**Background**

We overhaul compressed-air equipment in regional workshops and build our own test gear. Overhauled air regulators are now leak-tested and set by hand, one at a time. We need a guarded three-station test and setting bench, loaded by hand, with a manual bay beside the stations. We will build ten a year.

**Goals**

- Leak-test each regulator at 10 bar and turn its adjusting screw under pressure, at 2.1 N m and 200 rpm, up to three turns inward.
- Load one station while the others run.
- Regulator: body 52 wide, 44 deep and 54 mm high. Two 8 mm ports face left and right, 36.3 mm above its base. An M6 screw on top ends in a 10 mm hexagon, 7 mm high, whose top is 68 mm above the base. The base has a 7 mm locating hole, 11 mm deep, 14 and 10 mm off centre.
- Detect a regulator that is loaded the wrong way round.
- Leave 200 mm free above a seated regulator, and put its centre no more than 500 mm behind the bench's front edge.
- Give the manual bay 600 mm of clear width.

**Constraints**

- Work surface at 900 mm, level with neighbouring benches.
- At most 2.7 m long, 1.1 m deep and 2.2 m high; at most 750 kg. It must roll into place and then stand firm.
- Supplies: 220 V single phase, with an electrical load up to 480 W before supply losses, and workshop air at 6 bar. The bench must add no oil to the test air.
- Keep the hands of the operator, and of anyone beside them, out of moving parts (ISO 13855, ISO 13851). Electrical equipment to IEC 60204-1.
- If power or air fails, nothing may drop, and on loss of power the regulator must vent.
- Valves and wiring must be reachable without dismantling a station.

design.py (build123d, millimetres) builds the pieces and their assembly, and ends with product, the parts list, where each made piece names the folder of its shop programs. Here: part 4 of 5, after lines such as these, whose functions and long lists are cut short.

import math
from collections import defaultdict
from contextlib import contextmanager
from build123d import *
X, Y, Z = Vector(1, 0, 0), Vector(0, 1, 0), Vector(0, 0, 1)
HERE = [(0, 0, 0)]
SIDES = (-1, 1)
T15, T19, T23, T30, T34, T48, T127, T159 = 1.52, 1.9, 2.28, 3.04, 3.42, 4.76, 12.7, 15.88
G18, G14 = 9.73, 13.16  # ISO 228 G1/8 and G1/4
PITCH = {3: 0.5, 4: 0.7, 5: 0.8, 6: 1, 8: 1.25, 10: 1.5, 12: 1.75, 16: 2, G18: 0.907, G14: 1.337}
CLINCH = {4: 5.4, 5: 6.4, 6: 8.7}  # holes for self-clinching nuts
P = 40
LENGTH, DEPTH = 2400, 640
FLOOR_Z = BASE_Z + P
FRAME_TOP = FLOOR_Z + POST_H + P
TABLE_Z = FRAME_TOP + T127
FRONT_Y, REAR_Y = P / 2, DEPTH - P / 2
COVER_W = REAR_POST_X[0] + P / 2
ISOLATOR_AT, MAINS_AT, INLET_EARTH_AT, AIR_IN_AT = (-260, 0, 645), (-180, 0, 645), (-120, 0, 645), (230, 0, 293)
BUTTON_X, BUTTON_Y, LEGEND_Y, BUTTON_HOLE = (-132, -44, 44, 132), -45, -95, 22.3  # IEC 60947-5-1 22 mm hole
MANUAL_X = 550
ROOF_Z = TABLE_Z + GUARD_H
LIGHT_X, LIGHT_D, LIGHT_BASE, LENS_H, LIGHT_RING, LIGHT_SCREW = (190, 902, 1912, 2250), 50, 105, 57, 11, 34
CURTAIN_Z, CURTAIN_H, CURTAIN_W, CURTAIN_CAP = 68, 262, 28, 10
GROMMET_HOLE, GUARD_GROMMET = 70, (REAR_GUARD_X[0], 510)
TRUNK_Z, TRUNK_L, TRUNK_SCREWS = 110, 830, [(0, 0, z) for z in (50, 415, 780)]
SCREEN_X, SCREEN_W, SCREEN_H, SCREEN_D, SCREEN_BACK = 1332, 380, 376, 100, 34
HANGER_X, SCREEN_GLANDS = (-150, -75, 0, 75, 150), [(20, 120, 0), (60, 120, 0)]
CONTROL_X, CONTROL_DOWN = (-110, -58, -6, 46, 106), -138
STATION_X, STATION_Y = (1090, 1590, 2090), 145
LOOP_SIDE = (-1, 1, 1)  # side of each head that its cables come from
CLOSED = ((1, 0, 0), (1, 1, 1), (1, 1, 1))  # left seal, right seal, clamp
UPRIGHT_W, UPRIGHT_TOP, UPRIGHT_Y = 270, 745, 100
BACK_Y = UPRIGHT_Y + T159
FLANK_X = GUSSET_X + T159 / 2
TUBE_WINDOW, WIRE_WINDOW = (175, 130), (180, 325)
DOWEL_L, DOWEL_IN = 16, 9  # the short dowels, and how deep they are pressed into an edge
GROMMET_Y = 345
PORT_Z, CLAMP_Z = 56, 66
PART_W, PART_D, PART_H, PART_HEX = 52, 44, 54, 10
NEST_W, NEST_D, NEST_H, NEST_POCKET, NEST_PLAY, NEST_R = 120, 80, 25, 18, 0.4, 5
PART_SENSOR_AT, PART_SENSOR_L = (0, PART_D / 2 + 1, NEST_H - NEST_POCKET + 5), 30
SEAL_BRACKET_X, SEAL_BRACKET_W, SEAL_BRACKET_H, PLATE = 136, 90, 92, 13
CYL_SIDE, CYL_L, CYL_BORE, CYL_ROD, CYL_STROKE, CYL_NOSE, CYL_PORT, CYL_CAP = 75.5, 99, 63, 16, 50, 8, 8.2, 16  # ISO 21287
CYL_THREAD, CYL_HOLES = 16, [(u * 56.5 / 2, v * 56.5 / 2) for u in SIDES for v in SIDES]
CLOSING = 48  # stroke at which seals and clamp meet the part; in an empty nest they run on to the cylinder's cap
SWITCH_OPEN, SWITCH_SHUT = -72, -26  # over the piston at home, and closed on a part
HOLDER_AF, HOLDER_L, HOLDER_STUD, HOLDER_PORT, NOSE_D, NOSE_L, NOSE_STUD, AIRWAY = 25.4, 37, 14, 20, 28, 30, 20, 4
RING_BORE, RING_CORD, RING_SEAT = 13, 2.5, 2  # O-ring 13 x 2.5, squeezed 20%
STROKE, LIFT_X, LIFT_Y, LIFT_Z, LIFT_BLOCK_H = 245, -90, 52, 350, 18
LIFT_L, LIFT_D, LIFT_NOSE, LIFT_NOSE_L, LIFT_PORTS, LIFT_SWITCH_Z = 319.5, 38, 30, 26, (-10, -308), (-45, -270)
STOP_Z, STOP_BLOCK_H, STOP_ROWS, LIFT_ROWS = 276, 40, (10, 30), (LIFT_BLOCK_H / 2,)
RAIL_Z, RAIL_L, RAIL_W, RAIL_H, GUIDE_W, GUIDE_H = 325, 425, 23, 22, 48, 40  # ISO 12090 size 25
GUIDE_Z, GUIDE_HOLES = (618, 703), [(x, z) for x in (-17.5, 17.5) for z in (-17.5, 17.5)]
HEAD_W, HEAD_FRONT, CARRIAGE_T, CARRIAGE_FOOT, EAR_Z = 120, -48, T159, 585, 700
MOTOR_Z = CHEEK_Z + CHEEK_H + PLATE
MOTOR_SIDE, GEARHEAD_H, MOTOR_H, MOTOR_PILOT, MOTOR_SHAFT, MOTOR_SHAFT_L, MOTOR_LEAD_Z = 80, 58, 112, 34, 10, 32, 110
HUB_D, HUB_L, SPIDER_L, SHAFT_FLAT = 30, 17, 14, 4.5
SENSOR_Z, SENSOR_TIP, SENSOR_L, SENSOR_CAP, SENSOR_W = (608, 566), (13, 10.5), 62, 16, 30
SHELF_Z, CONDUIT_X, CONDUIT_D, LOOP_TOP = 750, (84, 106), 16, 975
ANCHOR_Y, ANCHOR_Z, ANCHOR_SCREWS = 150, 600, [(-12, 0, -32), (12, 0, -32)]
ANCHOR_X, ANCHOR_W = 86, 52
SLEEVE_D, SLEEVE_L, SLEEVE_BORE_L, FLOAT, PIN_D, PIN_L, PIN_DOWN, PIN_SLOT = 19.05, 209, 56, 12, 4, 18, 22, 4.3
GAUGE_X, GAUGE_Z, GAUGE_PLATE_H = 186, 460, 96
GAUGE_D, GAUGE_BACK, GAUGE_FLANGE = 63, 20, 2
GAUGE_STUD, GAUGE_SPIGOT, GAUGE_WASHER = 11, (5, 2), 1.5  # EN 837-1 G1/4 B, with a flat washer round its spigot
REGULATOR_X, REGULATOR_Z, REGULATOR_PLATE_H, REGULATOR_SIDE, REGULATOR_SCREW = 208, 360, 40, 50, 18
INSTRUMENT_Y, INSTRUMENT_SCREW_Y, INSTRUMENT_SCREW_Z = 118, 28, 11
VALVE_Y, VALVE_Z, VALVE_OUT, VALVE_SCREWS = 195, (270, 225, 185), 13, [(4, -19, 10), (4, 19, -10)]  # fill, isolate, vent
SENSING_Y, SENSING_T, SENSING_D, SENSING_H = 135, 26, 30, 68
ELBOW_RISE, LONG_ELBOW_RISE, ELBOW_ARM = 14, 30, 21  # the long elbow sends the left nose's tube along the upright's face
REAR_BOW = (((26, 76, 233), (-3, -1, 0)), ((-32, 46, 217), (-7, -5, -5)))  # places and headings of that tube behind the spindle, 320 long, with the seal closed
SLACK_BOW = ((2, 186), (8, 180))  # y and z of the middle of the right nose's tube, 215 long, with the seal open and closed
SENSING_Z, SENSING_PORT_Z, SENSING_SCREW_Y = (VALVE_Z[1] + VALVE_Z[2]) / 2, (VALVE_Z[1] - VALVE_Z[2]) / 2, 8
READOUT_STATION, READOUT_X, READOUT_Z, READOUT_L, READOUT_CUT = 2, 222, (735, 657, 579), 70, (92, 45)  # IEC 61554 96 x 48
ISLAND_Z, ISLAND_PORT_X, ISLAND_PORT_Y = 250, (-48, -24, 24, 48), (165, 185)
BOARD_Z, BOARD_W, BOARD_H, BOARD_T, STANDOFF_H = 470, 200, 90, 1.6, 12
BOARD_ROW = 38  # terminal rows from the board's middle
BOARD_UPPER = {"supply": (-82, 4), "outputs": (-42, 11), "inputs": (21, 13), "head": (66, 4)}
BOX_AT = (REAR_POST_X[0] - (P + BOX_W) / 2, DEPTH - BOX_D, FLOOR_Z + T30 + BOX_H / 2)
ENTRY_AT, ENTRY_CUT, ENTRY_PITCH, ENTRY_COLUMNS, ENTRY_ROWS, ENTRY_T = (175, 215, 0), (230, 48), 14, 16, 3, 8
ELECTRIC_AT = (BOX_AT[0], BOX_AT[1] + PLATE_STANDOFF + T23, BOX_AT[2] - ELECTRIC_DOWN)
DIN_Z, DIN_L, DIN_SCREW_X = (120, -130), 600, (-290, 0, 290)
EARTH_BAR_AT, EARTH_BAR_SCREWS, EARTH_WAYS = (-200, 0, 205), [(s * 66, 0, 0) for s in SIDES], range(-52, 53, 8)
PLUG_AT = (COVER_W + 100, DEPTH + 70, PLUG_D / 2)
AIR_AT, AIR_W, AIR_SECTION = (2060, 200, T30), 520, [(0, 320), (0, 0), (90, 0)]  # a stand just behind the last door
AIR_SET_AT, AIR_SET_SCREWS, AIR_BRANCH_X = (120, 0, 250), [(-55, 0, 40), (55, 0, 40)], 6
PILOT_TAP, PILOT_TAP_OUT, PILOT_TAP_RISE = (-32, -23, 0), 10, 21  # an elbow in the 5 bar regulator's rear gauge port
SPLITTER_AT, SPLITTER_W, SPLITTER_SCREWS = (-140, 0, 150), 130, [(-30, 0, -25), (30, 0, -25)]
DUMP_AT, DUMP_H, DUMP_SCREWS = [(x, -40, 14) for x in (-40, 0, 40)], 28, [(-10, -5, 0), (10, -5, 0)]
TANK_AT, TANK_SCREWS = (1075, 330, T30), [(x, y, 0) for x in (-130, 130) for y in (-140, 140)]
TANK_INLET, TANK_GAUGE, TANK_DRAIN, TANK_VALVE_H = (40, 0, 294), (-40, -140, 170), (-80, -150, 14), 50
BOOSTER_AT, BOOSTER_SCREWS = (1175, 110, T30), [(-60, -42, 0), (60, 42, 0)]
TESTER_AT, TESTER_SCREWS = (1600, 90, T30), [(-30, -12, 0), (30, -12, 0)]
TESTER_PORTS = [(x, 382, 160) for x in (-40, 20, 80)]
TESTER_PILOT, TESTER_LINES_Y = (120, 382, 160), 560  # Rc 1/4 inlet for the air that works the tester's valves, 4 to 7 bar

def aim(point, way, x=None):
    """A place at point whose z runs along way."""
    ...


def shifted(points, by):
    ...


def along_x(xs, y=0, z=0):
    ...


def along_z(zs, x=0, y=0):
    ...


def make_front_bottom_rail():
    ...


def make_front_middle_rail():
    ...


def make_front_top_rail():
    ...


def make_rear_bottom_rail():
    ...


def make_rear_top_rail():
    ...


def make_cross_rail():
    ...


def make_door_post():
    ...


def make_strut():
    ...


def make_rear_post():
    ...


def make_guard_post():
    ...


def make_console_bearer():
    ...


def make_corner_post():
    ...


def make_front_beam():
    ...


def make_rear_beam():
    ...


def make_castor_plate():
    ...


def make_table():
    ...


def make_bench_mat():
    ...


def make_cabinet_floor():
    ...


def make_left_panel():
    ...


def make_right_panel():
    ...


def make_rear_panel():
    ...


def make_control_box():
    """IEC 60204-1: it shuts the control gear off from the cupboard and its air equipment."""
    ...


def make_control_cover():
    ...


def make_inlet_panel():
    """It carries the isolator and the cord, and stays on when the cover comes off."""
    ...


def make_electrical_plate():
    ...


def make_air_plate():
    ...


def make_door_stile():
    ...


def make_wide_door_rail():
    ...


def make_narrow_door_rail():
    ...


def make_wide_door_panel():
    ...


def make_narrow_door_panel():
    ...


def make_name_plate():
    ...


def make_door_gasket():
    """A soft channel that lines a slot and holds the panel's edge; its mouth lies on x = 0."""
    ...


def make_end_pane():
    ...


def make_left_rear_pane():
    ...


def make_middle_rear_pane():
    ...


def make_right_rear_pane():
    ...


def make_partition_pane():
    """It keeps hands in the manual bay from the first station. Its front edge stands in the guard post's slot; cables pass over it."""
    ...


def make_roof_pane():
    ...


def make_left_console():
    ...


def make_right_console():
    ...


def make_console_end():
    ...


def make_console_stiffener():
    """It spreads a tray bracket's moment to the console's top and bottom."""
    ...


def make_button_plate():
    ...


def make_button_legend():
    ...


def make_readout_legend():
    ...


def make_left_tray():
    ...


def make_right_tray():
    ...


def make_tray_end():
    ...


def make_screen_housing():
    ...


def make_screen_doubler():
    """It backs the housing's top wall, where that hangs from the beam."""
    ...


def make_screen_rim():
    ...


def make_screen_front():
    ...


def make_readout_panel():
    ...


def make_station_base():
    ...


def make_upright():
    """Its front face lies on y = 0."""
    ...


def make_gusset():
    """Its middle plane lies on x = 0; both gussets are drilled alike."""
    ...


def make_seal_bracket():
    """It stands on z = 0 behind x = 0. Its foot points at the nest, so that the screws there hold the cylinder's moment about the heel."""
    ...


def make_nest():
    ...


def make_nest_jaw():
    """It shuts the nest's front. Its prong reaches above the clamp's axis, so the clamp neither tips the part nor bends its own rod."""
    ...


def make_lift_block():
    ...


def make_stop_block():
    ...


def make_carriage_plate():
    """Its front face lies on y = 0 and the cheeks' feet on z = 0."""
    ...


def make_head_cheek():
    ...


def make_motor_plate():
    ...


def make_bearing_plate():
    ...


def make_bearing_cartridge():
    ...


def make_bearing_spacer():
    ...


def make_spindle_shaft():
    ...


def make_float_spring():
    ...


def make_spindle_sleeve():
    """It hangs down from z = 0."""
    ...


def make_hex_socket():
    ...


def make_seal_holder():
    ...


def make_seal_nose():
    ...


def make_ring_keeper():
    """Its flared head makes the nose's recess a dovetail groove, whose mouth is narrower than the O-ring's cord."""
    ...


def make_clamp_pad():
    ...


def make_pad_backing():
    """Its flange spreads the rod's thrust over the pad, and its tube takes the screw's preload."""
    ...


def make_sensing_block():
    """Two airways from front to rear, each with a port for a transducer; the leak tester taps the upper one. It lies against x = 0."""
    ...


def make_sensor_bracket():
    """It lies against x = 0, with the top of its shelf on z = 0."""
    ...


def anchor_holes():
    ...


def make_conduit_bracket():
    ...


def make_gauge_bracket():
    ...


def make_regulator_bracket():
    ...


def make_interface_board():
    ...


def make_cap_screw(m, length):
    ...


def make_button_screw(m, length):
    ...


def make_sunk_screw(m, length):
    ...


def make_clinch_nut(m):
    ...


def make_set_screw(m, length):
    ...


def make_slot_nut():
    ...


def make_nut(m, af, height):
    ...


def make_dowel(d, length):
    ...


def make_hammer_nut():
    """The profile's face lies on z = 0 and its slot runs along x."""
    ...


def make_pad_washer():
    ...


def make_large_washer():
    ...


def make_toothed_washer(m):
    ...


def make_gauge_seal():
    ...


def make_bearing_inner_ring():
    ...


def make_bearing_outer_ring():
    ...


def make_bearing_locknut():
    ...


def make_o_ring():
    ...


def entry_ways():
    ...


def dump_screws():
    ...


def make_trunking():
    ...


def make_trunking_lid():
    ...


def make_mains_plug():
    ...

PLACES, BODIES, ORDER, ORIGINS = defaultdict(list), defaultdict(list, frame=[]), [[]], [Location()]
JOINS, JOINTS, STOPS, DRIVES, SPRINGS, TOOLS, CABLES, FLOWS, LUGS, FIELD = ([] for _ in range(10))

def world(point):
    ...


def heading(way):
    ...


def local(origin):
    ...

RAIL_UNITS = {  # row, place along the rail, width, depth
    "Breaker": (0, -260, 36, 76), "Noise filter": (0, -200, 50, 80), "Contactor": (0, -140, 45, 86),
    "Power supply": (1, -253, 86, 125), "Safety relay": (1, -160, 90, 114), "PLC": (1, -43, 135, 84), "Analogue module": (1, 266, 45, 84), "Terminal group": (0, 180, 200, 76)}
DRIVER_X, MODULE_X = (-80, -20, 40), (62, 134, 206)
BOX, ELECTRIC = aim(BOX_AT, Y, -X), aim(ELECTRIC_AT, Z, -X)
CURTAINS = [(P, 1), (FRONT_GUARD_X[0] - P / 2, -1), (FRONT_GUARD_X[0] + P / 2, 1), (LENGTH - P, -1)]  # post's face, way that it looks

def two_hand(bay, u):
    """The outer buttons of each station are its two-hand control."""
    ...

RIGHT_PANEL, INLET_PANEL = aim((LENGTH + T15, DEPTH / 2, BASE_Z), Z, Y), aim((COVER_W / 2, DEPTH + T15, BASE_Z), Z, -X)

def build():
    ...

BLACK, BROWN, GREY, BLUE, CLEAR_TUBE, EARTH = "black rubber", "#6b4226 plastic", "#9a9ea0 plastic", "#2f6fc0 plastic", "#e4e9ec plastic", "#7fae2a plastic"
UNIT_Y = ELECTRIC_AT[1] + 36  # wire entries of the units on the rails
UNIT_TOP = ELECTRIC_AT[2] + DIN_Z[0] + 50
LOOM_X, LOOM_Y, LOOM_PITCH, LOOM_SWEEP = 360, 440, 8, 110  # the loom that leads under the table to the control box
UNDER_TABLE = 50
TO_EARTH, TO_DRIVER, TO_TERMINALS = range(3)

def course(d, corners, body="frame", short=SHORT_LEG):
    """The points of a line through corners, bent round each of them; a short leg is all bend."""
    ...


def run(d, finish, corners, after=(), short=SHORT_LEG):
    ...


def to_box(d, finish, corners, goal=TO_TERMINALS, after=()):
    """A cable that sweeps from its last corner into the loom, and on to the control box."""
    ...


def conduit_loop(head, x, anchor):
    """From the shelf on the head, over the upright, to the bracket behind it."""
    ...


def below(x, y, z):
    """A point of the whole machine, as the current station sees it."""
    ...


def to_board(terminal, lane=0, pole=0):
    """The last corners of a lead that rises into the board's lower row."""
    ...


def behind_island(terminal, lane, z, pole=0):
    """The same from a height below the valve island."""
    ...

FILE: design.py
def station_lines(n):
    head, side, k = f"head {n}", LOOP_SIDE[n - 1], n - 1
    port_z, elbow_z, (window_y, window_z) = ISLAND_Z - 6, PORT_Z + CYL_SIDE / 2 + 14, WIRE_WINDOW
    cylinder_x = SEAL_BRACKET_X + PLATE

    # Drive air from the island to both ends of each cylinder
    for y, x, lift_z, lift_way, clamp_y in zip(ISLAND_PORT_Y, (cylinder_x + CYL_PORT, cylinder_x + CYL_L - CYL_PORT), LIFT_PORTS, (-1, 1), (CYL_PORT, CYL_L - CYL_PORT)):
        run(6, BLUE, [(ISLAND_PORT_X[1], y, port_z), (ISLAND_PORT_X[1], y, 124), (-x, y, 124), (-x, 80, elbow_z), (-x, 21, elbow_z)])
        run(6, BLUE, [(ISLAND_PORT_X[3], y, port_z), (ISLAND_PORT_X[3], y, 130), (x, y, 130), (x, 80, elbow_z), (x, 21, elbow_z)])
        mouth, out = Vector(LIFT_X - 31, LIFT_Y, LIFT_Z + lift_z + 21 * lift_way), -150 - 5 * lift_way
        run(6, BLACK, [(ISLAND_PORT_X[0], y, port_z), (ISLAND_PORT_X[0], y, 134), (out, y, 134), (out, 95, 134), (mouth.X, LIFT_Y, 155 - 25 * lift_way), mouth])
        start = Vector(21, BACK_Y + clamp_y, CLAMP_Z + CYL_SIDE / 2 + 14)
        run(6, BLUE, [start, start + X * 23, start + (23, 0, 40), (ISLAND_PORT_X[2], y, port_z - 24), (ISLAND_PORT_X[2], y, port_z)])

    # Test air: regulator, gauge, fill valve, isolating valve, left nose, part, right nose, vent valve.
    # Without power the fill valve exhausts and the other two stand open, so both sides of the part are vented.
    x, y, gauge_y = FLANK_X + VALVE_OUT, INSTRUMENT_Y - REGULATOR_SIDE / 2, INSTRUMENT_Y + GAUGE_BACK + GAUGE_WASHER + 21
    run(6, CLEAR_TUBE, [(REGULATOR_X, INSTRUMENT_Y + 14, REGULATOR_Z + 21), (REGULATOR_X, INSTRUMENT_Y + 14, REGULATOR_Z + 35),
                        (GAUGE_X, gauge_y, GAUGE_Z - 35), (GAUGE_X, gauge_y, GAUGE_Z - 21)])
    run(6, CLEAR_TUBE, [(REGULATOR_X - 39, y, REGULATOR_Z - 21), (REGULATOR_X - 39, y, VALVE_Z[0]), (x, 150, VALVE_Z[0]), (x, VALVE_Y - 24, VALVE_Z[0])])
    run(6, CLEAR_TUBE, [(x, VALVE_Y + 24, VALVE_Z[0]), *along_z(VALVE_Z[:2], x, VALVE_Y + 50), (x, VALVE_Y + 24, VALVE_Z[1])])
    for z, s, word, closed in zip(VALVE_Z[1:], SIDES, ("left", "right"), CLOSED[k]):
        nose = Vector(s * (cylinder_x - CYL_NOSE - HOLDER_PORT - CLOSING * closed), 0, PORT_Z + HOLDER_AF / 2 + 16)
        port = Vector(x, SENSING_Y - SENSING_D / 2, z)
        if s < 0:  # both tubes stand in a free bow, which takes up the seal's stroke
            mouth, way = port - (ELBOW_ARM, LONG_ELBOW_RISE, 0), -X
            bow = [["frame", world(p), heading(Vector(along).normalized())] for p, along in REAR_BOW]
        else:
            mouth, way = port - Y * 16, -Y
            bow = [["frame", world(((x + nose.X) / 2, *SLACK_BOW[closed])), heading((nose - mouth).normalized())]]
        CABLES.append({"d": 6, "finish": CLEAR_TUBE, "through": [["frame", world(mouth), heading(way)], *bow, [f"{word} seal {n}", world(nose), [0, 0, -1]]]})

    # Leads of valves, transducers, cylinder switches and the part sensor
    for terminal, z, lane in zip(("fill", "isolate", "vent"), VALVE_Z, (4, 8, 12)):
        out = FLANK_X + 62 + lane
        run(3, BLACK, [(FLANK_X + 50, VALVE_Y, z), (out, VALVE_Y, z), (out, window_y + lane, window_z), *to_board(terminal, lane)])
    for terminal, z, lane in zip(("inlet", "outlet"), VALVE_Z[1:], (-8, -4)):
        out = FLANK_X + 94 + lane
        run(3, BLACK, [(FLANK_X + SENSING_T + 44, SENSING_Y, z), (out, SENSING_Y, z), (out, window_y + lane, window_z), *to_board(terminal, lane)])
    groove_z, tube_y = PORT_Z - 12, TUBE_WINDOW[0]
    for terminal, s in (("left seal", -1), ("right seal", 1)):
        home, shut, out = s * (cylinder_x - SWITCH_OPEN), s * (cylinder_x - SWITCH_SHUT), s * (cylinder_x + CYL_L)
        run(3, BLACK, [(home, -CYL_SIDE / 2 - 1, groove_z), (home, -52, groove_z), (out, -52, 122), (out, 60, 122),
                       (s * 165, tube_y, 150), (s * 90, tube_y, 150), (s * 74, 228, 165), *behind_island(terminal, 40, 220)])
        run(3, BLACK, [(shut, CYL_SIDE / 2 + 1, groove_z), (shut, 70, groove_z), (s * 165, tube_y, 107), (s * 100, tube_y, 107), (s * 80, 244, 125), *behind_island(terminal, 48, 200, 5)])
    sensor = Vector(PART_SENSOR_AT) + (0, PART_SENSOR_L, T127)
    run(3, BLACK, [sensor, (0, 76, sensor.Z), (160, 76, sensor.Z), (160, tube_y - 8, 114), (90, tube_y - 8, 114), (72, 236, 132), *behind_island("part", 44, 200)])
    for z, lane, pole in zip(LIFT_SWITCH_Z, (-10, -5), (5, 0)):
        at = Vector(LIFT_X - 5, LIFT_Y - 24, LIFT_Z + z)
        aside_of_cylinder = [at - X * 20, at + (-20, 0, 70), (-147, 60, 300)] if z < -100 else [(-152 - lane, at.Y, at.Z)]
        run(3, BLACK, [at, *aside_of_cylinder, (-170 - lane, window_y + lane, window_z), *to_board("lift", lane, pole)])
    home, shut = (Vector(s * (CYL_SIDE / 2 + 1), BACK_Y - z, CLAMP_Z - 12) for s, z in zip(SIDES, (SWITCH_OPEN, SWITCH_SHUT)))
    run(3, BLACK, [home, home - X * 21, *behind_island("clamp", 35, 115)])
    run(3, BLACK, [shut, shut + X * 21, shut + (21, 100, 0), *behind_island("clamp", 56, shut.Z, 5)])
    run(6, GREY, [(0, BACK_Y + 18, ISLAND_Z + 24), (0, BACK_Y + 18, 335), *to_board("island")[1:]])

    def down(u, v, level, *rest):
        return [(u, GROMMET_Y + v, below(0, 0, level).Z), *[below(*p) for p in rest]]

    # Two conduits loop over the upright: one with the motor's cable, one with the leads of both switches
    anchors = [side * (ANCHOR_X + u) for u, _, _ in anchor_holes()]
    for x, anchor in zip(CONDUIT_X, anchors):
        CABLES.append({"d": CONDUIT_D, "finish": BLACK, "through": conduit_loop(head, side * x, anchor)})
    x, lead_z, low = side * CONDUIT_X[0], MOTOR_Z + MOTOR_LEAD_Z, SHELF_Z - 50
    on_head = course(7, [(side * 46, 0, lead_z), (x, -25, lead_z - 10), (x, -52, MOTOR_Z + 30), (x, -52, low), (x, 0, low), (x, 0, SHELF_Z)], head)
    to_box(7, BLACK, [(anchors[0], ANCHOR_Y, ANCHOR_Z), (anchors[0], ANCHOR_Y, 555), *along_z((440, -UNDER_TABLE), 25 * side, GROMMET_Y - 10)], TO_DRIVER, on_head + conduit_loop(head, x, anchors[0]))
    row_y, row_z = BACK_Y + 18, BOARD_Z + BOARD_ROW + 4
    for z, tip, lane in zip(SENSOR_Z, SENSOR_TIP, (-2 * side, 2 * side)):
        x, anchor, pole = side * CONDUIT_X[1] + lane, anchors[1] + lane, BOARD_UPPER["head"][0] + lane
        on_head = course(3, [(side * (tip + SENSOR_L + SENSOR_CAP), 0, z), (x + side * 8, 0, z), (x, 0, low), (x, 0, SHELF_Z)], head)
        run(3, BLACK, [(anchor, ANCHOR_Y, ANCHOR_Z), (anchor, ANCHOR_Y, row_z + 40), (pole, row_y, row_z + 24), (pole, row_y, row_z)], after=on_head + conduit_loop(head, x, anchor))

    # Through the table: the board's three cables, the readouts' leads, drive air, test air, and the tester's line of hard nylon, 6 x 3
    for terminal, d, u in (("supply", 5, -17), ("outputs", 7, -9), ("inputs", 7, -1)):
        x = BOARD_UPPER[terminal][0]
        to_box(d, GREY, [(x, row_y, row_z), (x, row_y, row_z + 28), *along_z((row_z + 28, -UNDER_TABLE), u, GROMMET_Y - 20)])
    if n == READOUT_STATION:
        for z, u in zip(READOUT_Z, (7, 12, 17)):
            to_box(4, GREY, [(READOUT_X, UPRIGHT_Y - T30 + READOUT_L, z), (READOUT_X, 200, z), *along_z((z - 20, -UNDER_TABLE), u, GROMMET_Y - 10)])
    outlet, level = Vector(AIR_AT) + SPLITTER_AT + DUMP_AT[k] + (0, -19, FLOOR_Z + DUMP_H + 8), 545 + 10 * k
    run(8, BLUE, [(0, BACK_Y + 88, ISLAND_Z + 12), (0, 240, ISLAND_Z + 12), (-45, GROMMET_Y - 20, 220), (-22, GROMMET_Y + 8, 150),
                  *down(-22, 8, level, (STATION_X[k], 430, level), (outlet.X, 430, level), (outlet.X, outlet.Y, level), outlet)])
    outlet, level = Vector(TANK_AT) + (30 * k - 120, 0, FLOOR_Z + 294), 640 - 10 * k
    run(6, CLEAR_TUBE, [(REGULATOR_X + 39, y, REGULATOR_Z - 21), (REGULATOR_X + 39, y, 285), (200, 330, 285), (16, GROMMET_Y + 4, 240), *down(16, 4, level, (outlet.X, outlet.Y, level), outlet)])
    elbow_mouth, port, level = Vector(FLANK_X + VALVE_OUT + 21, SENSING_Y, SENSING_Z + SENSING_H / 2 + 14), Vector(TESTER_AT) + TESTER_PORTS[k] + (0, 10, FLOOR_Z), 600 - 10 * k
    run(6, CLEAR_TUBE, [elbow_mouth, elbow_mouth + X * 46, (elbow_mouth.X + 46, GROMMET_Y + 20, elbow_mouth.Z), (0, GROMMET_Y + 20, 190),
                        *down(0, 20, level, (port.X, TESTER_LINES_Y, level - 20), (port.X, TESTER_LINES_Y, port.Z), port)])


def cabinet_lines():
    # Drive air is set to 5 bar. The booster is fed ahead of that regulator, and holds the tank at 12 bar for the 10 bar test.
    # The tester's pilot air leaves that regulator ahead of the lubricator and the stations' dump valves, so it is free of oil and stays on through a test.
    inlet = (RIGHT_PANEL * Pos(AIR_IN_AT)).position
    stand, booster, tank, tester = shifted((AIR_AT, BOOSTER_AT, TANK_AT, TESTER_AT), Z * FLOOR_Z)
    air, splitter = shifted((AIR_SET_AT, SPLITTER_AT), stand - Y * 48)
    branch, valve, over = air + (AIR_BRANCH_X, 0, 22), tank + TANK_INLET + Z * TANK_VALVE_H, 590
    run(10, BLUE, [inlet - X * 20, (air.X + 165, inlet.Y, inlet.Z), air + X * 165, air + X * 115])
    run(10, BLUE, [air - X * 115, air - X * 155, (air.X - 155, air.Y, splitter.Z), splitter + X * (SPLITTER_W / 2)])
    for a, b in ((branch, booster + (14, 22, 92)), (booster + (-14, 22, 92), valve)):
        run(8, BLUE, [a, (a.X, a.Y, over), (b.X, b.Y, over), b])
    tap, pilot = stand + AIR_SET_AT + PILOT_TAP + (0, PILOT_TAP_OUT, PILOT_TAP_RISE), tester + TESTER_PILOT + Y * 10
    run(6, BLUE, [tap, (tap.X, tap.Y, over), *along_z((over, pilot.Z), tap.X, TESTER_LINES_Y), (pilot.X, TESTER_LINES_Y, pilot.Z), pilot])
    to_box(6, GREY, [tester + (-110, 382, 80), tester + (-110, 410, 80), tester + (-110, 410, 440)])
    for at in shifted(DUMP_AT, stand + SPLITTER_AT):
        to_box(5, GREY, shifted(along_z((DUMP_H + 32, 240), 8, 15), at))

    # Each two-hand button has a cable of its own; a bay's other buttons are linked in a row
    for x in (MANUAL_X, *STATION_X):
        blocks, pair = (along_x([x + u for u in BUTTON_X if two_hand(x, u) == kind], BUTTON_Y, FRAME_TOP - 46) for kind in (False, True))
        for a, b in zip(shifted(blocks, X * 9), shifted(blocks[1:], X * -9)):
            run(4, GREY, [a, a - Z * 20, b - Z * 20, b])
        for start in (blocks[1], *pair):
            to_box(5, GREY, shifted([*HERE, (0, 0, -40), (0, 120, -40)], start))


def box_lines():
    isolator, gland = ((INLET_PANEL * Pos(p)).position for p in (ISOLATOR_AT, MAINS_AT))
    cord = course(8, [PLUG_AT, (gland.X, *PLUG_AT[1:]), (gland.X, PLUG_AT[1], gland.Z), gland - Y * 14], short=0)
    CABLES.append({"d": 8, "finish": BLACK, "through": cord})
    for finish, pole in ((BROWN, -9), (BLUE, 9)):
        run(3, finish, [gland - Y * 16, gland - Y * 42, isolator + (-15, -42, pole)], after=cord)
    run(8, BLACK, [isolator - Y * (46 + T15), *along_z((isolator.Z, UNIT_TOP), isolator.X, UNIT_Y)])

    # Earth: one wire to each way of the bar
    bar = [(ELECTRIC * Pos(EARTH_BAR_AT) * Pos(x, -5, 0)).position for x in EARTH_WAYS]
    filter_top = Vector(ELECTRIC_AT[0] - RAIL_UNITS["Noise filter"][1], UNIT_Y, UNIT_TOP)

    def to_bar(z):
        way = bar.pop()
        return [(way.X, way.Y, z), way]

    inside = [([filter_top, filter_top + Z * 70], ()), ([gland - Y * 16, gland - Y * 70], cord)]
    for spot in LUGS:
        tail = [(spot * Pos(p)).position for p in ((16, 0, 2), (30, 0, 4), (30, 0, 40))]
        if tail[-1].X < COVER_W and tail[-1].Y > BOX_AT[1]:
            inside.append((tail, ()))
        else:
            to_box(3, EARTH, tail, TO_EARTH)

    # Each cable from outside has a place in the loom and a way through the cable entry to itself
    drivers = iter(DRIVER_X)
    for k, (goal, d, finish, corners, after) in enumerate(sorted(FIELD, key=lambda cable: cable[0])):
        (lane, row), way = divmod(k, ENTRY_ROWS), (BOX * Pos(ENTRY_AT) * Pos(entry_ways()[k])).position - Y * (ENTRY_T / 2)
        loom = course(d, along_x((max(corners[-1][0] - LOOM_SWEEP, LOOM_X + 10), LOOM_X), LOOM_Y - LOOM_PITCH * lane, way.Z))
        turn = Vector(way.X, UNIT_Y + 12 * (row - 1), way.Z)
        if goal == TO_EARTH:
            last = [way + Y * (18 + 4 * lane), *to_bar(way.Z + 4 * lane)]
        elif goal == TO_DRIVER:
            last = [turn, *along_z((way.Z, UNIT_TOP), ELECTRIC_AT[0] - next(drivers), turn.Y)]
        else:
            last = [turn, (turn.X, turn.Y, UNIT_TOP)]
        run(d, finish, [way, *last], [*after, *course(d, corners), *loom])
    for corners, after in inside:
        run(3, EARTH, [*corners, *to_bar(corners[-1].Z)], after)

    # Wiring between the units, through the duct: (row, place) of both ends. The first two links carry mains.
    links = [((0, -260), (0, -220)), ((0, -200), (1, -280)), ((1, -240), (0, -160)), ((1, -220), (0, 100)), ((0, -140), (1, -140)), ((1, -120), (0, 120)), ((1, -80), (0, 140)),
             *[link for x in DRIVER_X for link in (((0, -120), (0, x)), ((1, -180), (0, x - 20)), ((0, x + 20), (1, x + 20)))],
             ((0, 160), (1, 60)), ((0, 180), (1, 140)), ((0, 200), (1, 200)), ((0, 260), (1, 260)),
             *[((1, a), (1, b)) for a, b in ((-160, -100), (-20, 40), (80, 120), (140, 180), (220, 280))]]
    with local(ELECTRIC):
        for k, ends in enumerate(links):
            y, level = -20 - 4 * (k % 8), 8 * (k // 8 - 1)
            a, b = (Vector(x, y, DIN_Z[row] + (50 if row else -50)) for row, x in ends)
            corners = [a, b] if a.X == b.X else [a, (a.X, y, level), (b.X, y, level), b]
            for core, finish in enumerate((BROWN, BLUE, EARTH)[:k + 2] if k < 2 else (GREY,)):
                run(3.5, finish, shifted(corners, Y * (-9 * core)), short=57)


def guard_lines():
    """Lights, curtains and screen: behind the front beam, across the roof and down the trunking on a rear post."""
    starts = [[(x, FRONT_Y + 16, ROOF_Z - 16)] for x in LIGHT_X]
    starts += [[(x + side * CURTAIN_W / 2, FRONT_Y + CURTAIN_W / 2, TABLE_Z + CURTAIN_Z + CURTAIN_H - 20), x - side * 8] for x, side in CURTAINS]
    starts += [[(SCREEN_X + u, SCREEN_BACK + 22, ROOF_Z - SCREEN_H / 2 + v)] for u, v, _ in SCREEN_GLANDS]
    for k, (start, *post) in enumerate(sorted(starts)):
        row = 5 * (k % 2)
        x, y, level, lane = GUARD_GROMMET[0] + 2.5 * (k - 4.5), GUARD_GROMMET[1] - row, ROOF_Z - 6 - row, 54 + 4.5 * abs(abs(k - 5) - 1)
        trunk = along_z((level, TABLE_Z + TRUNK_Z - 20), x, DEPTH - 1.5 * P - row)
        if abs(start[0] - SCREEN_X) < SCREEN_W / 2:
            first = [start, (start[0], 100, start[2]), (x, 200, level)]
        elif post:
            first = [start, (start[0], lane, start[2]), (post[0], lane, start[2] + 50), (post[0], lane, level), (x, lane, level)]
        else:
            first = [start, (start[0], lane, level), (x, lane, level)]
        to_box(4, GREY, [*first, *trunk, *along_z((TABLE_Z + 30, FRAME_TOP), 2 * x - GUARD_GROMMET[0], y)])
    with local(aim((SCREEN_X, SCREEN_BACK, ROOF_Z - SCREEN_H / 2), -Y)):
        data, buttons = shifted(SCREEN_GLANDS, Z * -22)
        run(4, GREY, [data, (data.X, data.Y, SCREEN_D + T30 - 46)])
        blocks = along_x(CONTROL_X, CONTROL_DOWN, SCREEN_D - 46)
        run(4, GREY, [buttons, (buttons.X, buttons.Y, 30), (*blocks[-1][:2], 30), blocks[-1]])
        for a, b in zip(shifted(blocks, X * 9), shifted(blocks[1:], X * -9)):
            run(4, GREY, [a, a - Z * 20, b - Z * 20, b])


# ---------------------------------------------------------------- parts list

PROFILE, ALU, STEEL = "aluminium 6063-T6", "aluminium 6061-T6", "steel DC01"
SILVER, GREEN_GREY, CREAM = "aluminium", "#8aa59f anodised aluminium", "#d9d3ba paint"


def thread(d, start, way, length, male=False, pitch=None):
    return {"male": male, "d": d, "pitch": pitch or PITCH[d], "from": list(Vector(start)), "to": list(Vector(start) + way * length)}


def made(material, finish, *names, **more):
    return {name: {"folder": name.lower().replace(" ", "_"), "material": material, "finish": finish, **more} for name in names}


def bought(name, material, finish, grams, *threads, **more):
    return {"bought": name, "material": material, "finish": finish, "grams": grams, **({"threads": list(threads)} if threads else {}), **more}


def parts_list():
    port, barrel, ring_nut = thread(G18, HERE[0], -Z, 6, True), thread(22, HERE[0], -Z, 14, True, 1.5), thread(22, HERE[0], -Z, 15, pitch=1.5)
    button, selector, lamp = "push button switch 22 mm, 24 V 3 A", "selector switch 22 mm, 2 positions, 24 V 3 A", "LED signal lamp 22 mm, 24 V 0.5 W"
    buzzer, stop = "buzzer 22 mm, 24 V 0.5 W", "emergency stop switch 22 mm, 40 mm mushroom, twist release, two contacts, 24 V 3 A"
    castor_name, hinge, pull, catch = "levelling castor with screw-down pad, plate 95 x 95, wheel 75 x 30, 750 kg", "profile hinge 75 x 36, die-cast zinc", "snap-in flush pull 44 x 106", "magnetic catch for slot 8 profile, 4 kg"
    tower, curtain, hmi = "LED tower light 50 mm, red and green, 24 V 2 W", "safety light curtain 240 mm, type 4, 14 mm resolution, 24 V 3 W", "touchscreen panel 10.4 inch, 24 V 15 W"
    meter, isolator, duct = "digital panel meter 96 x 48, 24 V 3 W", "main isolator switch, 2-pole 16 A 250 V, 22 mm mount, shrouded terminals", "slotted wiring duct 60 x 60"
    compact, cylinder = "compact air cylinder 63 x 50, magnetic piston, inside thread M10", "round air cylinder 32 x 250, magnetic piston"
    motor, coupling = "brushless gear motor, 80 mm frame, 24 V 50 W, 10:1, 200 rpm, encoder", "jaw coupling 30 x 48, bores 10"
    proximity, gauge, regulator = "inductive proximity switch M12, flush, 2 mm, 24 V", "pressure gauge 63 with front flange, 0 to 16 bar, G1/4 back entry", "relieving precision air regulator G1/8, inlet to 2 MPa, outlet to 1.4 MPa"
    valve, hold = "3/2 solenoid air valve, normally closed, 6 mm push-in, 1.5 MPa, 24 V 2 W", "2/2 leak-test solenoid air valve, normally open, 6 mm push-in, 1.5 MPa, 24 V 0.5 W"
    shrouded, part, trunking = "shrouded push button switch 22 mm, one make and one break contact, 24 V 3 A", "air regulator under test", "closed wiring duct 40 x 40"
    standards = {"Cap screw": "ISO4762", "Button screw": "ISO7380", "Sunk screw": "ISO10642", "Set screw": "ISO4026"}
    return {
        **made(PROFILE, GREEN_GREY, "Front bottom rail", "Front middle rail", "Front top rail", "Rear bottom rail", "Rear top rail", "Door post", "Door stile", "Wide door rail", "Narrow door rail"),
        **made(PROFILE, SILVER, "Cross rail", "Strut", "Rear post", "Guard post", "Console bearer", "Corner post", "Front beam", "Rear beam"),
        **made("mild steel S235", "zinc steel", "Castor plate", "Nest jaw"),
        **made("mild steel S235", "chrome", "Table"),
        **made("rubber NBR", "#3f9484 rubber", "Bench mat"),
        **made("galvanised steel DX51D", "zinc steel", "Cabinet floor", "Electrical plate", "Air plate"),
        **made(STEEL, CREAM, "Left panel", "Right panel", "Rear panel", "Control box", "Control cover", "Inlet panel", "Wide door panel", "Narrow door panel", "Left console", "Right console", "Console end"),
        **made("mild steel S235", CREAM, "Console stiffener"),
        **made("mild steel S235", "#dfe2de paint", "Screen doubler"),
        **made(STEEL, "#dfe2de paint", "Screen housing", "Screen rim", "Screen front"),
        **made(STEEL, "#9a9c96 paint", "Readout panel"),
        **made("mild steel S235", "#5d6672 paint", "Gauge bracket", "Regulator bracket"),
        **made("PVC", "#7f9f96 plastic", "Door gasket"),
        **made("PC", "clear", "End pane", "Left rear pane", "Middle rear pane", "Right rear pane", "Roof pane", "Partition pane"),
        **made("stainless steel 304", "stainless steel", "Button plate", "Left tray", "Right tray", "Tray end"),
        **made("acrylic", "white plastic", "Button legend", "Readout legend"),
        **made("acrylic", "#8c9c9c plastic", "Name plate"),
        **made(ALU, SILVER, "Station base", "Upright", "Gusset", "Seal bracket", "Lift block", "Carriage plate", "Head cheek", "Motor plate", "Bearing plate", "Sensing block"),
        **made(ALU, SILVER, "Stop block", threads=[thread(14, HERE[0], Z, STOP_BLOCK_H, pitch=1.5)]),
        **made(ALU, "black anodised aluminium", "Bearing cartridge"),
        **made("mild steel S235", "blackened steel", "Sensor bracket", threads=[thread(12, Z * (z - SHELF_Z), X, T48, pitch=1) for z in SENSOR_Z]),
        **made("mild steel S235", "blackened steel", "Conduit bracket"),
        **made("alloy steel 42CrMo4", "nickel", "Nest", threads=[thread(8, PART_SENSOR_AT, Y, NEST_D / 2 - PART_SENSOR_AT[1], pitch=1)]),
        **made("alloy steel 42CrMo4", "blackened steel", "Hex socket", "Spindle shaft"),
        **made("stainless steel 303", "stainless steel", "Spindle sleeve", "Bearing spacer"),
        **made("stainless steel 304", "stainless steel", "Float spring"),
        **made("brass C360", "brass", "Seal holder", threads=[thread(8, Z * (HOLDER_L + NOSE_STUD), -Z, NOSE_STUD - 3, True)]),
        **made("acetal (POM)", "white plastic", "Seal nose", threads=[thread(8, Z * RING_SEAT, Z, NOSE_STUD - 1)]),
        **made("acetal (POM)", "black plastic", "Clamp pad"),
        **made("free-cutting steel 11SMnPb30", "blackened steel", "Pad backing"),
        **made("brass C360", "brass", "Ring keeper"),
        **made("FR4", "green", "Interface board"),
        **{name: {"bought": f"{standards[name.rpartition(' ')[0]]} {name.rpartition(' ')[2]}"} for name in PLACES if name.rpartition(" ")[0] in standards},
        "Nut M4": {"bought": "ISO4032 M4"},
        "Nut M6": {"bought": "ISO4032 M6"},
        "Pad washer": {"bought": "ISO7089 M10"},
        "Large washer": bought("large washer 6.4 x 18 x 1.6, ISO 7093", "steel", "zinc steel", 2.8),
        "Toothed washer": bought("toothed lock washer M4, DIN 6797 A", "steel", "zinc steel", 0.12),
        "Toothed washer M6": bought("toothed lock washer M6, DIN 6797 A", "steel", "zinc steel", 0.3),
        "Trunking": bought(trunking, "PVC", "#c9ccca plastic", 220),
        "Trunking lid": bought(trunking, "PVC", "#c9ccca plastic", 105),
        "Mains plug": bought("mains plug CEE 7/7, 250 V 16 A, with cord 3 x 1.5 mm2", "PVC", "black plastic", 60),
        "Nut M10": {"bought": "ISO4032 M10"},
        **{f"Clinch nut M{m}": {"bought": f"CLINCH M{m}"} for m in CLINCH},
        "Plate standoff": {"bought": "STANDOFF M6x10"},
        "Dowel 6x16": {"bought": "ISO2338 6x16"},
        "Dowel 6x24": {"bought": "ISO2338 6x24"},
        "Dowel 8x24": {"bought": "ISO2338 8x24"},
        "Cross pin": {"bought": "ISO2338 4x18"},
        "Bearing inner ring": {"bought": "BEARING 6001"},
        "Bearing outer ring": {"bought": "BEARING 6001"},
        "O-ring": {"bought": "ORING 13x2.5", "material": "rubber NBR"},
        "Gauge seal": bought("flat copper sealing washer for a G1/4 gauge, EN 837-1", "copper", "copper", 0.7),
        "Gland nut": bought("locknut M16 x 1.5", "brass", "nickel", 6, thread(16, HERE[0], Z, 4, pitch=1.5)),
        "Switch nut": bought("locknut M12 x 1", "brass", "nickel", 4, thread(12, HERE[0], Z, 4, pitch=1)),
        "Sensor nut": bought("locknut M8 x 1", "brass", "nickel", 3, thread(8, HERE[0], Z, 4, pitch=1)),
        "Absorber nut": bought("locknut M14 x 1.5", "steel", "zinc steel", 8, thread(14, HERE[0], Z, 6, pitch=1.5)),
        "Cylinder nut": bought("mounting nut M30 x 1.5", "steel", "zinc steel", 22, thread(LIFT_NOSE, HERE[0], Z, 8, pitch=1.5)),
        "Bearing locknut": bought("self-locking shaft nut M12 x 1", "steel", "blackened steel", 17, thread(12, HERE[0], Z, 8, pitch=1)),
        "Hammer nut": bought("hammer nut M6 for slot 8 profile", "steel", "zinc steel", 4, thread(6, Z * -1.5, -Z, 7.5)),
        "Slot nut": bought("slide-in nut M8 for slot 8 profile", "steel", "zinc steel", 14, thread(8, -Z, -Z, 9.9)),
        "Board standoff": bought("hexagon standoff M3 x 12, male-female", "brass", "nickel", 2, thread(3, HERE[0], -Z, 6, True), thread(3, Z * STANDOFF_H, -Z, 8)),
        "Earth lug": bought("ring terminal M4 for the earth wire", "copper", "tin", 1),
        "Earth lug M6": bought("ring terminal M6 for the earth wire", "copper", "tin", 2),
        "Earth bar": bought("earth terminal bar, 14 ways", "brass", "brass", 115),
        "Cable entry": bought("membrane cable entry plate, 48 ways for cables to 8 mm", "pa6", "grey plastic", 140),
        "Castor top": bought(castor_name, "steel", "zinc steel", 620),
        "Castor body": bought(castor_name, "aluminium", "#d6d4c8 paint", 800),
        "Castor wheel": bought(castor_name, "pa6", "black plastic", 150),
        "Castor handwheel": bought(castor_name, "pa6", "#b02a1e plastic", 60),
        "Castor pad": bought(castor_name, "steel", "black rubber", 380),
        "Corner bracket": bought("die-cast corner bracket 40 x 40", "aluminium", SILVER, 55),
        "Tray bracket": bought("die-cast corner bracket 80 x 80", "aluminium", "#777a76 paint", 140),
        "End cap": bought("profile end cap 40 x 40", "pa6", "black plastic", 7),
        "Hinge frame leaf": bought(hinge, "zinc", "zinc steel", 55),
        "Hinge door leaf": bought(hinge, "zinc", "zinc steel", 50),
        "Pull rim": bought(pull, "ABS", "chrome", 7),
        "Pull cup": bought(pull, "ABS", "black plastic", 9),
        "Door magnet": bought(catch, "pa6", "black plastic", 30),
        "Door strike": bought("steel strike plate 24 x 24 for a magnetic catch", "steel", "zinc steel", 15),
        "Table grommet": bought("cable grommet for a 70 mm hole", "rubber", "black rubber", 12),
        "Cable gland": bought("nylon cable gland M16 x 1.5", "pa6", "grey plastic", 8, thread(16, HERE[0], -Z, 10, True, 1.5)),
        "Air inlet": bought("bulkhead air coupling M16 x 1.5, 10 mm tube", "brass", "nickel", 45, thread(16, HERE[0], -Z, 20, True, 1.5)),
        "Light base": bought(tower, "ABS", "#b5b3ae plastic", 130),
        "Light ring": bought(tower, "ABS", "white plastic", 10),
        "Green lens": bought(tower, "PC", "#0f9a5a plastic", 50),
        "Red lens": bought(tower, "PC", "#d01830 plastic", 50),
        "Light curtain": bought(curtain, "aluminium", "#8d8e9a paint", 300),
        "Curtain cap": bought(curtain, "pa6", "black plastic", 10),
        "Touchscreen": bought(hmi, "PC-ABS", "#3f7f9c plastic", 1900),
        "Touchscreen glass": bought(hmi, "PET", "#6fe8f8 plastic", 90),
        "Touchscreen clamp": bought("mounting clip for a 10.4 inch touchscreen", "pa6", "black plastic", 50),
        "Readout": bought(meter, "PC-ABS", "#5a5f68 plastic", 190),
        "Readout window": bought(meter, "PC", "#e0202c plastic", 5),
        "Readout clamp": bought("mounting clip for a 96 x 48 meter", "pa6", "black plastic", 12),
        **{f"{colour} button": bought(button, "pa6", f"{colour.lower()} plastic", 15, barrel) for colour in ("Black", "Red", "Green")},
        "Blue button": bought(button, "pa6", BLUE, 15, barrel),
        "Contact block": bought(button, "pa6", "grey plastic", 30, ring_nut),
        "Black two-hand button": bought(shrouded, "pa6", "black plastic", 15, barrel),
        "Two-hand contacts": bought(shrouded, "pa6", "grey plastic", 35, ring_nut),
        "Selector": bought(selector, "pa6", "black plastic", 18, barrel),
        "Selector contacts": bought(selector, "pa6", "grey plastic", 30, ring_nut),
        "Power lamp": bought(lamp, "PC", "#ff9a78 plastic", 15, barrel),
        "Lamp holder": bought(lamp, "pa6", "grey plastic", 30, ring_nut),
        "Buzzer": bought(buzzer, "pa6", "black plastic", 20, barrel),
        "Buzzer base": bought(buzzer, "pa6", "grey plastic", 30, ring_nut),
        "Stop button": bought(stop, "pa6", "#9c1c24 plastic", 28, barrel),
        "Stop contacts": bought(stop, "pa6", "grey plastic", 30, ring_nut),
        "Isolator handle": bought(isolator, "pa6", "red plastic", 20, barrel),
        "Isolator contacts": bought(isolator, "pa6", "grey plastic", 70, ring_nut),
        "Compact cylinder": bought(compact, "aluminium", "#dfe2e4 paint", 860, *[thread(8, p, -Z, CYL_THREAD) for p in CYL_HOLES], *[thread(G18, (0, CYL_SIDE / 2, z), -Y, 7.5) for z in (-CYL_PORT, CYL_PORT - CYL_L)]),
        "Compact piston": bought(compact, "steel", "chrome", 205, thread(10, Z * CYL_NOSE, -Z, CYL_THREAD)),
        "Groove switch": bought("magnetic cylinder switch, clip-in, 24 V", "pa6", "black plastic", 2),
        "Lift cylinder": bought(cylinder, "stainless steel", "stainless steel", 600, thread(LIFT_NOSE, HERE[0], Z, LIFT_NOSE_L, True, 1.5), *[thread(G18, (-17, 0, z), X, 7.5) for z in LIFT_PORTS]),
        "Lift piston": bought(cylinder, "steel", "chrome", 340, thread(10, Z * (EAR_Z - LIFT_Z - 40), Z, 12, True, 1.25)),
        "Band switch": bought("magnetic cylinder switch with band clip, 24 V", "pa6", "#5a2228 plastic", 15),
        "Floating joint": bought("floating joint, M10 x 1.25 socket, M8 stud", "steel", "blackened steel", 110, thread(8, HERE[0], Z, 13, True), thread(10, Z * -40, Z, 14, pitch=1.25)),
        "Guide rail": bought(f"profile guide rail 25, {RAIL_L} long", "steel", "#70767e paint", 1365),
        "Guide carriage": bought("ball carriage for profile guide rail 25, 26.5 kN", "steel", "steel", 510, *[thread(6, (x, -GUIDE_H, z), Y, 9) for x, z in GUIDE_HOLES]),
        "Shock absorber": bought("shock absorber M14 x 1.5 with stop cap", "steel", "blackened steel", 80, thread(14, Z * -26, Z, 78, True, 1.5)),
        "Gear motor": bought(motor, "aluminium", "#1c1e28 paint", 2300),
        "Motor shaft": bought(motor, "steel", "steel", 38),
        "Coupling hub": bought(coupling, "aluminium", SILVER, 32, thread(5, (0, -HUB_D / 2, HUB_L / 2), Y, 10)),
        "Coupling spider": bought(coupling, "polyurethane", "white plastic", 6),
        "Proximity switch": bought(proximity, "brass", "nickel", 30, thread(12, HERE[0], Z, SENSOR_L, True, 1)),
        "Proximity cap": bought(proximity, "pa6", "#f0562c plastic", 2),
        "Part sensor": bought("inductive proximity switch M8, flush, 2 mm on all metals, 24 V", "stainless steel", "stainless steel", 10, thread(8, HERE[0], Z, PART_SENSOR_L, True, 1)),
        "Conduit fitting": bought("conduit gland M16 x 1.5 for 16 mm corrugated conduit", "pa6", "black plastic", 7, thread(16, HERE[0], -Z, 9, True, 1.5)),
        "Elbow": bought("push-in elbow G1/8, 6 mm tube, 15 bar", "brass", "brass", 20, port),
        "Long elbow": bought("push-in long elbow G1/8, 6 mm tube, 15 bar", "brass", "brass", 32, port),
        "Flow control": bought("meter-out flow control elbow G1/8, 6 mm tube", "brass", "#232a44 plastic", 20, port),
        "Straight fitting": bought("push-in fitting G1/8, 6 mm tube, 15 bar", "brass", "brass", 13, port),
        "Stem fitting": bought("stem adaptor G1/8, for a 6 mm push-in socket, 15 bar", "brass", "brass", 18, port),
        "Gauge case": bought(gauge, "steel", "black paint", 130, thread(G14, Z * -GAUGE_BACK, -Z, GAUGE_STUD, True)),
        "Gauge dial": bought(gauge, "aluminium", "#b4babf paint", 8),
        "Gauge pointer": bought(gauge, "aluminium", "black paint", 1),
        "Gauge elbow": bought("push-in elbow, inside thread G1/4, 6 mm tube, 15 bar", "brass", "nickel", 26, thread(G14, HERE[0], Z, GAUGE_STUD)),
        "Regulator": bought(regulator, "aluminium", "#a9afb5 paint", 280, thread(G18, HERE[0], -Y, 7.5), *[thread(5, X * (s * REGULATOR_SCREW), -Y, 10) for s in SIDES],
                            *[thread(G18, (s * REGULATOR_SIDE / 2, -REGULATOR_SIDE / 2, 0), X * -s, 7.5) for s in SIDES]),
        "Regulator knob": bought(regulator, "acetal", "black plastic", 45),
        "Test valve": bought(valve, "brass", "brass", 120),
        "Test valve coil": bought(valve, "pa6", "#c9c2a4 plastic", 45),
        "Hold valve": bought(hold, "brass", "brass", 120),
        "Hold valve coil": bought(hold, "pa6", "#c9c2a4 plastic", 45),
        "Transducer": bought("pressure transducer G1/8, 0 to 1.6 MPa, 4-20 mA, 24 V", "stainless steel", "stainless steel", 55, port),
        "Valve island": bought("valve island, four 5/3 exhaust-centre double-solenoid air valves with double pilot checks, 24 V 4 W", "aluminium", "#d8d8d0 plastic", 900),
        "Air set": bought("air preparation set G3/8: lockable dump valve, filter, branch, regulator, lubricator", "aluminium", "#d8d8d0 paint", 1500),
        "Air distributor": bought("air manifold for three valves, 10 mm inlet", "aluminium", SILVER, 600, *[thread(4, p, -Z, 10) for p in dump_screws()]),
        "Dump valve": bought("3/2 soft-start solenoid dump valve with spool switch, normally closed, 8 mm outlet, 24 V 2 W", "aluminium", "#d8d8d0 paint", 180),
        "Air tank": bought("air tank 20 l, 1.5 MPa, with relief valve set to 1.4 MPa", "steel", "#4a6f9c paint", 14000,
                           *[thread(G14, mouth, way, GAUGE_STUD) for mouth, way in ((TANK_INLET, -Z), (TANK_GAUGE, Y), (TANK_DRAIN, Y))]),
        "Tank valve": bought("lockable 3/2 hand valve G1/4, which shuts the inlet and vents the tank, 1.6 MPa", "aluminium", "#b02a1e paint", 190, thread(G14, HERE[0], -Z, 9, True)),
        "Drain cock": bought("drain cock G1/4, 2.5 MPa", "brass", "brass", 70, thread(G14, HERE[0], -Z, 9, True)),
        "Booster": bought("air pressure booster 4:1 with fine filter and its own regulator, set to 1.2 MPa", "aluminium", SILVER, 1600),
        "Leak tester": bought("differential air leak tester, three channels, 1.5 MPa, 24 V 40 W", "steel", "#cfd8dc paint", 15000),
        "DIN rail": bought("DIN rail 35 x 7.5, 600 long", "steel", "zinc steel", 210),
        "Wiring duct": bought(duct, "PVC", "grey plastic", 230),
        "Duct lid": bought(duct, "PVC", "grey plastic", 110),
        "Breaker": bought("earth-leakage circuit breaker, 2-pole 250 V 10 A 30 mA", "pa6", "white plastic", 220),
        "Noise filter": bought("mains noise filter 250 V 6 A", "pa6", "grey plastic", 300),
        "Contactor": bought("contactor 25 A, coil 24 V", "pa6", "grey plastic", 480),
        "Power supply": bought("DIN rail power supply 220 V to 24 V 20 A", "pa6", SILVER, 1500),
        "Safety relay": bought("configurable two-channel safety relay with two-hand function, 36 inputs, 12 outputs, 24 V 8 W", "pa6", "#e8c020 plastic", 550),
        "PLC": bought("compact PLC, 24 V 10 W, 24 inputs, 16 outputs", "pa6", "#55606a plastic", 550),
        "Digital module": bought("PLC module, 24 V 3 W, 16 inputs, 16 outputs", "pa6", "#55606a plastic", 300),
        "Analogue module": bought("PLC module, 24 V 2 W, 8 inputs 4-20 mA", "pa6", "#55606a plastic", 180),
        "Terminal group": bought("group of four-tier fused terminal blocks, 200 poles", "pa6", "grey plastic", 900),
        "Motor driver": bought("brushless motor driver with safe torque off, 24 V, 3 A, 6 A peak", "pa6", "black plastic", 250),
        "Workpiece": bought(part, "aluminium", "#6e2230 paint", 330, thread(6, Z * (PART_H + 4), -Z, 15), prop=True),
        "Workpiece screw": bought(part, "steel", "blackened steel", 8, thread(6, Z * (PART_H - 7), Z, 14, True), prop=True),
        "Hand driver": bought("hand torque driver", "aluminium", "#c4ccd6 paint", 450, prop=True),
    }


def every(**values):
    """The same joint values at all three stations."""
    return {f"{name.replace('_', ' ')} {n}": value for name, value in values.items() for n in (1, 2, 3)}


def fixtures(clamps, seals):
    """Joint values with all clamps and seals open (0) or closed (1)."""
    wanted = (("left seal", seals), ("right seal", seals), ("clamp", clamps))
    return {f"{name} {n}": CLOSING * (closed - drawn) for n, row in enumerate(CLOSED, 1) for (name, closed), drawn in zip(wanted, row)}


def loaded(joint, value):
    """One joint's value at the stations that hold a part."""
    return {f"{joint} {n}": value for n, row in enumerate(CLOSED, 1) if all(row)}


def copies(name, piece):
    return [spot * piece for spot in PLACES[name]]


if __name__ == "__main__":
    build()

    assembly = Compound(children=[
        *copies("Front bottom rail", make_front_bottom_rail()),  # Front bottom rail
        *copies("Front middle rail", make_front_middle_rail()),  # Front middle rail
        *copies("Front top rail", make_front_top_rail()),  # Front top rail
        *copies("Rear bottom rail", make_rear_bottom_rail()),  # Rear bottom rail
        *copies("Rear top rail", make_rear_top_rail()),  # Rear top rail
        *copies("Door post", make_door_post()),  # Door post
        *copies("Door stile", make_door_stile()),  # Door stile
        *copies("Wide door rail", make_wide_door_rail()),  # Wide door rail
        *copies("Narrow door rail", make_narrow_door_rail()),  # Narrow door rail
        *copies("Cross rail", make_cross_rail()),  # Cross rail
        *copies("Strut", make_strut()),  # Strut
        *copies("Rear post", make_rear_post()),  # Rear post
        *copies("Guard post", make_guard_post()),  # Guard post
        *copies("Console bearer", make_console_bearer()),  # Console bearer
        *copies("Corner post", make_corner_post()),  # Corner post
        *copies("Front beam", make_front_beam()),  # Front beam
        *copies("Rear beam", make_rear_beam()),  # Rear beam
        *copies("Castor plate", make_castor_plate()),  # Castor plate
        *copies("Nest jaw", make_nest_jaw()),  # Nest jaw
        *copies("Table", make_table()),  # Table
        *copies("Bench mat", make_bench_mat()),  # Bench mat
        *copies("Cabinet floor", make_cabinet_floor()),  # Cabinet floor
        *copies("Electrical plate", make_electrical_plate()),  # Electrical plate
        *copies("Air plate", make_air_plate()),  # Air plate
        *copies("Left panel", make_left_panel()),  # Left panel
        *copies("Right panel", make_right_panel()),  # Right panel
        *copies("Rear panel", make_rear_panel()),  # Rear panel
        *copies("Control box", make_control_box()),  # Control box
        *copies("Control cover", make_control_cover()),  # Control cover
        *copies("Inlet panel", make_inlet_panel()),  # Inlet panel
        *copies("Name plate", make_name_plate()),  # Name plate
        *copies("Wide door panel", make_wide_door_panel()),  # Wide door panel
        *copies("Narrow door panel", make_narrow_door_panel()),  # Narrow door panel
        *copies("Left console", make_left_console()),  # Left console
        *copies("Right console", make_right_console()),  # Right console
        *copies("Console end", make_console_end()),  # Console end
        *copies("Console stiffener", make_console_stiffener()),  # Console stiffener
        *copies("Screen doubler", make_screen_doubler()),  # Screen doubler
        *copies("Screen housing", make_screen_housing()),  # Screen housing
        *copies("Screen rim", make_screen_rim()),  # Screen rim
        *copies("Screen front", make_screen_front()),  # Screen front
        *copies("Readout panel", make_readout_panel()),  # Readout panel
        *copies("Gauge bracket", make_gauge_bracket()),  # Gauge bracket
        *copies("Regulator bracket", make_regulator_bracket()),  # Regulator bracket
        *copies("Door gasket", make_door_gasket()),  # Door gasket
        *copies("End pane", make_end_pane()),  # End pane
        *copies("Left rear pane", make_left_rear_pane()),  # Left rear pane
        *copies("Middle rear pane", make_middle_rear_pane()),  # Middle rear pane
        *copies("Right rear pane", make_right_rear_pane()),  # Right rear pane
        *copies("Roof pane", make_roof_pane()),  # Roof pane
        *copies("Partition pane", make_partition_pane()),  # Partition pane
        *copies("Button plate", make_button_plate()),  # Button plate
        *copies("Left tray", make_left_tray()),  # Left tray
        *copies("Right tray", make_right_tray()),  # Right tray
        *copies("Tray end", make_tray_end()),  # Tray end
        *copies("Button legend", make_button_legend()),  # Button legend
        *copies("Readout legend", make_readout_legend()),  # Readout legend
        *copies("Station base", make_station_base()),  # Station base
        *copies("Upright", make_upright()),  # Upright
        *copies("Gusset", make_gusset()),  # Gusset
        *copies("Seal bracket", make_seal_bracket()),  # Seal bracket
        *copies("Lift block", make_lift_block()),  # Lift block
        *copies("Carriage plate", make_carriage_plate()),  # Carriage plate
        *copies("Head cheek", make_head_cheek()),  # Head cheek
        *copies("Motor plate", make_motor_plate()),  # Motor plate
        *copies("Bearing plate", make_bearing_plate()),  # Bearing plate
        *copies("Sensing block", make_sensing_block()),  # Sensing block
        *copies("Stop block", make_stop_block()),  # Stop block
        *copies("Bearing cartridge", make_bearing_cartridge()),  # Bearing cartridge
        *copies("Sensor bracket", make_sensor_bracket()),  # Sensor bracket
        *copies("Conduit bracket", make_conduit_bracket()),  # Conduit bracket
        *copies("Nest", make_nest()),  # Nest
        *copies("Hex socket", make_hex_socket()),  # Hex socket
        *copies("Spindle shaft", make_spindle_shaft()),  # Spindle shaft
        *copies("Spindle sleeve", make_spindle_sleeve()),  # Spindle sleeve
        *copies("Bearing spacer", make_bearing_spacer()),  # Bearing spacer
        *copies("Float spring", make_float_spring()),  # Float spring
        *copies("Seal holder", make_seal_holder()),  # Seal holder
        *copies("Seal nose", make_seal_nose()),  # Seal nose
        *copies("Clamp pad", make_clamp_pad()),  # Clamp pad
        *copies("Pad backing", make_pad_backing()),  # Pad backing
        *copies("Ring keeper", make_ring_keeper()),  # Ring keeper
        *copies("Interface board", make_interface_board()),  # Interface board
        *copies("Cap screw M8x45", make_cap_screw(8, 45)),  # Cap screw M8x45
        *copies("Sunk screw M10x30", make_sunk_screw(10, 30)),  # Sunk screw M10x30
        *copies("Cap screw M6x25", make_cap_screw(6, 25)),  # Cap screw M6x25
        *copies("Button screw M6x12", make_button_screw(6, 12)),  # Button screw M6x12
        *copies("Cap screw M4x8", make_cap_screw(4, 8)),  # Cap screw M4x8
        *copies("Cap screw M4x6", make_cap_screw(4, 6)),  # Cap screw M4x6
        *copies("Cap screw M5x10", make_cap_screw(5, 10)),  # Cap screw M5x10
        *copies("Cap screw M6x12", make_cap_screw(6, 12)),  # Cap screw M6x12
        *copies("Cap screw M6x16", make_cap_screw(6, 16)),  # Cap screw M6x16
        *copies("Sunk screw M8x16", make_sunk_screw(8, 16)),  # Sunk screw M8x16
        *copies("Sunk screw M6x12", make_sunk_screw(6, 12)),  # Sunk screw M6x12
        *copies("Sunk screw M6x16", make_sunk_screw(6, 16)),  # Sunk screw M6x16
        *copies("Sunk screw M8x22", make_sunk_screw(8, 22)),  # Sunk screw M8x22
        *copies("Cap screw M8x20", make_cap_screw(8, 20)),  # Cap screw M8x20
        *copies("Cap screw M8x30", make_cap_screw(8, 30)),  # Cap screw M8x30
        *copies("Cap screw M6x30", make_cap_screw(6, 30)),  # Cap screw M6x30
        *copies("Cap screw M5x20", make_cap_screw(5, 20)),  # Cap screw M5x20
        *copies("Cap screw M5x70", make_cap_screw(5, 70)),  # Cap screw M5x70
        *copies("Set screw M5x10", make_set_screw(5, 10)),  # Set screw M5x10
        *copies("Cap screw M10x40", make_cap_screw(10, 40)),  # Cap screw M10x40
        *copies("Cap screw M6x20", make_cap_screw(6, 20)),  # Cap screw M6x20
        *copies("Cap screw M8x25", make_cap_screw(8, 25)),  # Cap screw M8x25
        *copies("Cap screw M5x16", make_cap_screw(5, 16)),  # Cap screw M5x16
        *copies("Cap screw M5x12", make_cap_screw(5, 12)),  # Cap screw M5x12
        *copies("Cap screw M4x35", make_cap_screw(4, 35)),  # Cap screw M4x35
        *copies("Cap screw M4x12", make_cap_screw(4, 12)),  # Cap screw M4x12
        *copies("Cap screw M3x8", make_cap_screw(3, 8)),  # Cap screw M3x8
        *copies("Cap screw M8x16", make_cap_screw(8, 16)),  # Cap screw M8x16
        *copies("Button screw M6x16", make_button_screw(6, 16)),  # Button screw M6x16
        *copies("Button screw M3x8", make_button_screw(3, 8)),  # Button screw M3x8
        *copies("Button screw M4x8", make_button_screw(4, 8)),  # Button screw M4x8
        *copies("Nut M4", make_nut(4, 7, 3.2)),  # Nut M4
        *copies("Nut M6", make_nut(6, 10, 5.2)),  # Nut M6
        *copies("Pad washer", make_pad_washer()),  # Pad washer
        *copies("Large washer", make_large_washer()),  # Large washer
        *copies("Toothed washer", make_toothed_washer(4)),  # Toothed washer
        *copies("Toothed washer M6", make_toothed_washer(6)),  # Toothed washer M6
        *copies("Trunking", make_trunking()),  # Trunking
        *copies("Trunking lid", make_trunking_lid()),  # Trunking lid
        *copies("Mains plug", make_mains_plug()),  # Mains plug
        *copies("Nut M10", make_nut(10, 16, 8.4)),  # Nut M10
        *copies("Clinch nut M4", make_clinch_nut(4)),  # Clinch nut M4
        *copies("Clinch nut M5", make_clinch_nut(5)),  # Clinch nut M5
        *copies("Clinch nut M6", make_clinch_nut(6)),  # Clinch nut M6
        *copies("Dowel 6x16", make_dowel(6, DOWEL_L)),  # Dowel 6x16
        *copies("Dowel 6x24", make_dowel(6, 24)),  # Dowel 6x24
        *copies("Dowel 8x24", make_dowel(8, 24)),  # Dowel 8x24
        *copies("Cross pin", make_dowel(PIN_D, PIN_L)),  # Cross pin
        *copies("Bearing inner ring", make_bearing_inner_ring()),  # Bearing inner ring
        *copies("Bearing outer ring", make_bearing_outer_ring()),  # Bearing outer ring
        *copies("O-ring", make_o_ring()),  # O-ring
        *copies("Gauge seal", make_gauge_seal()),  # Gauge seal
        *copies("Gland nut", make_nut(16, 20, 4)),  # Gland nut
        *copies("Switch nut", make_nut(12, 17, 4)),  # Switch nut
        *copies("Sensor nut", make_nut(8, 13, 4)),  # Sensor nut
        *copies("Absorber nut", make_nut(14, 19, 6)),  # Absorber nut
        *copies("Cylinder nut", make_nut(LIFT_NOSE, 36, 8)),  # Cylinder nut
        *copies("Bearing locknut", make_bearing_locknut()),  # Bearing locknut
        *copies("Hammer nut", make_hammer_nut()),  # Hammer nut
        *copies("Slot nut", make_slot_nut()),  # Slot nut
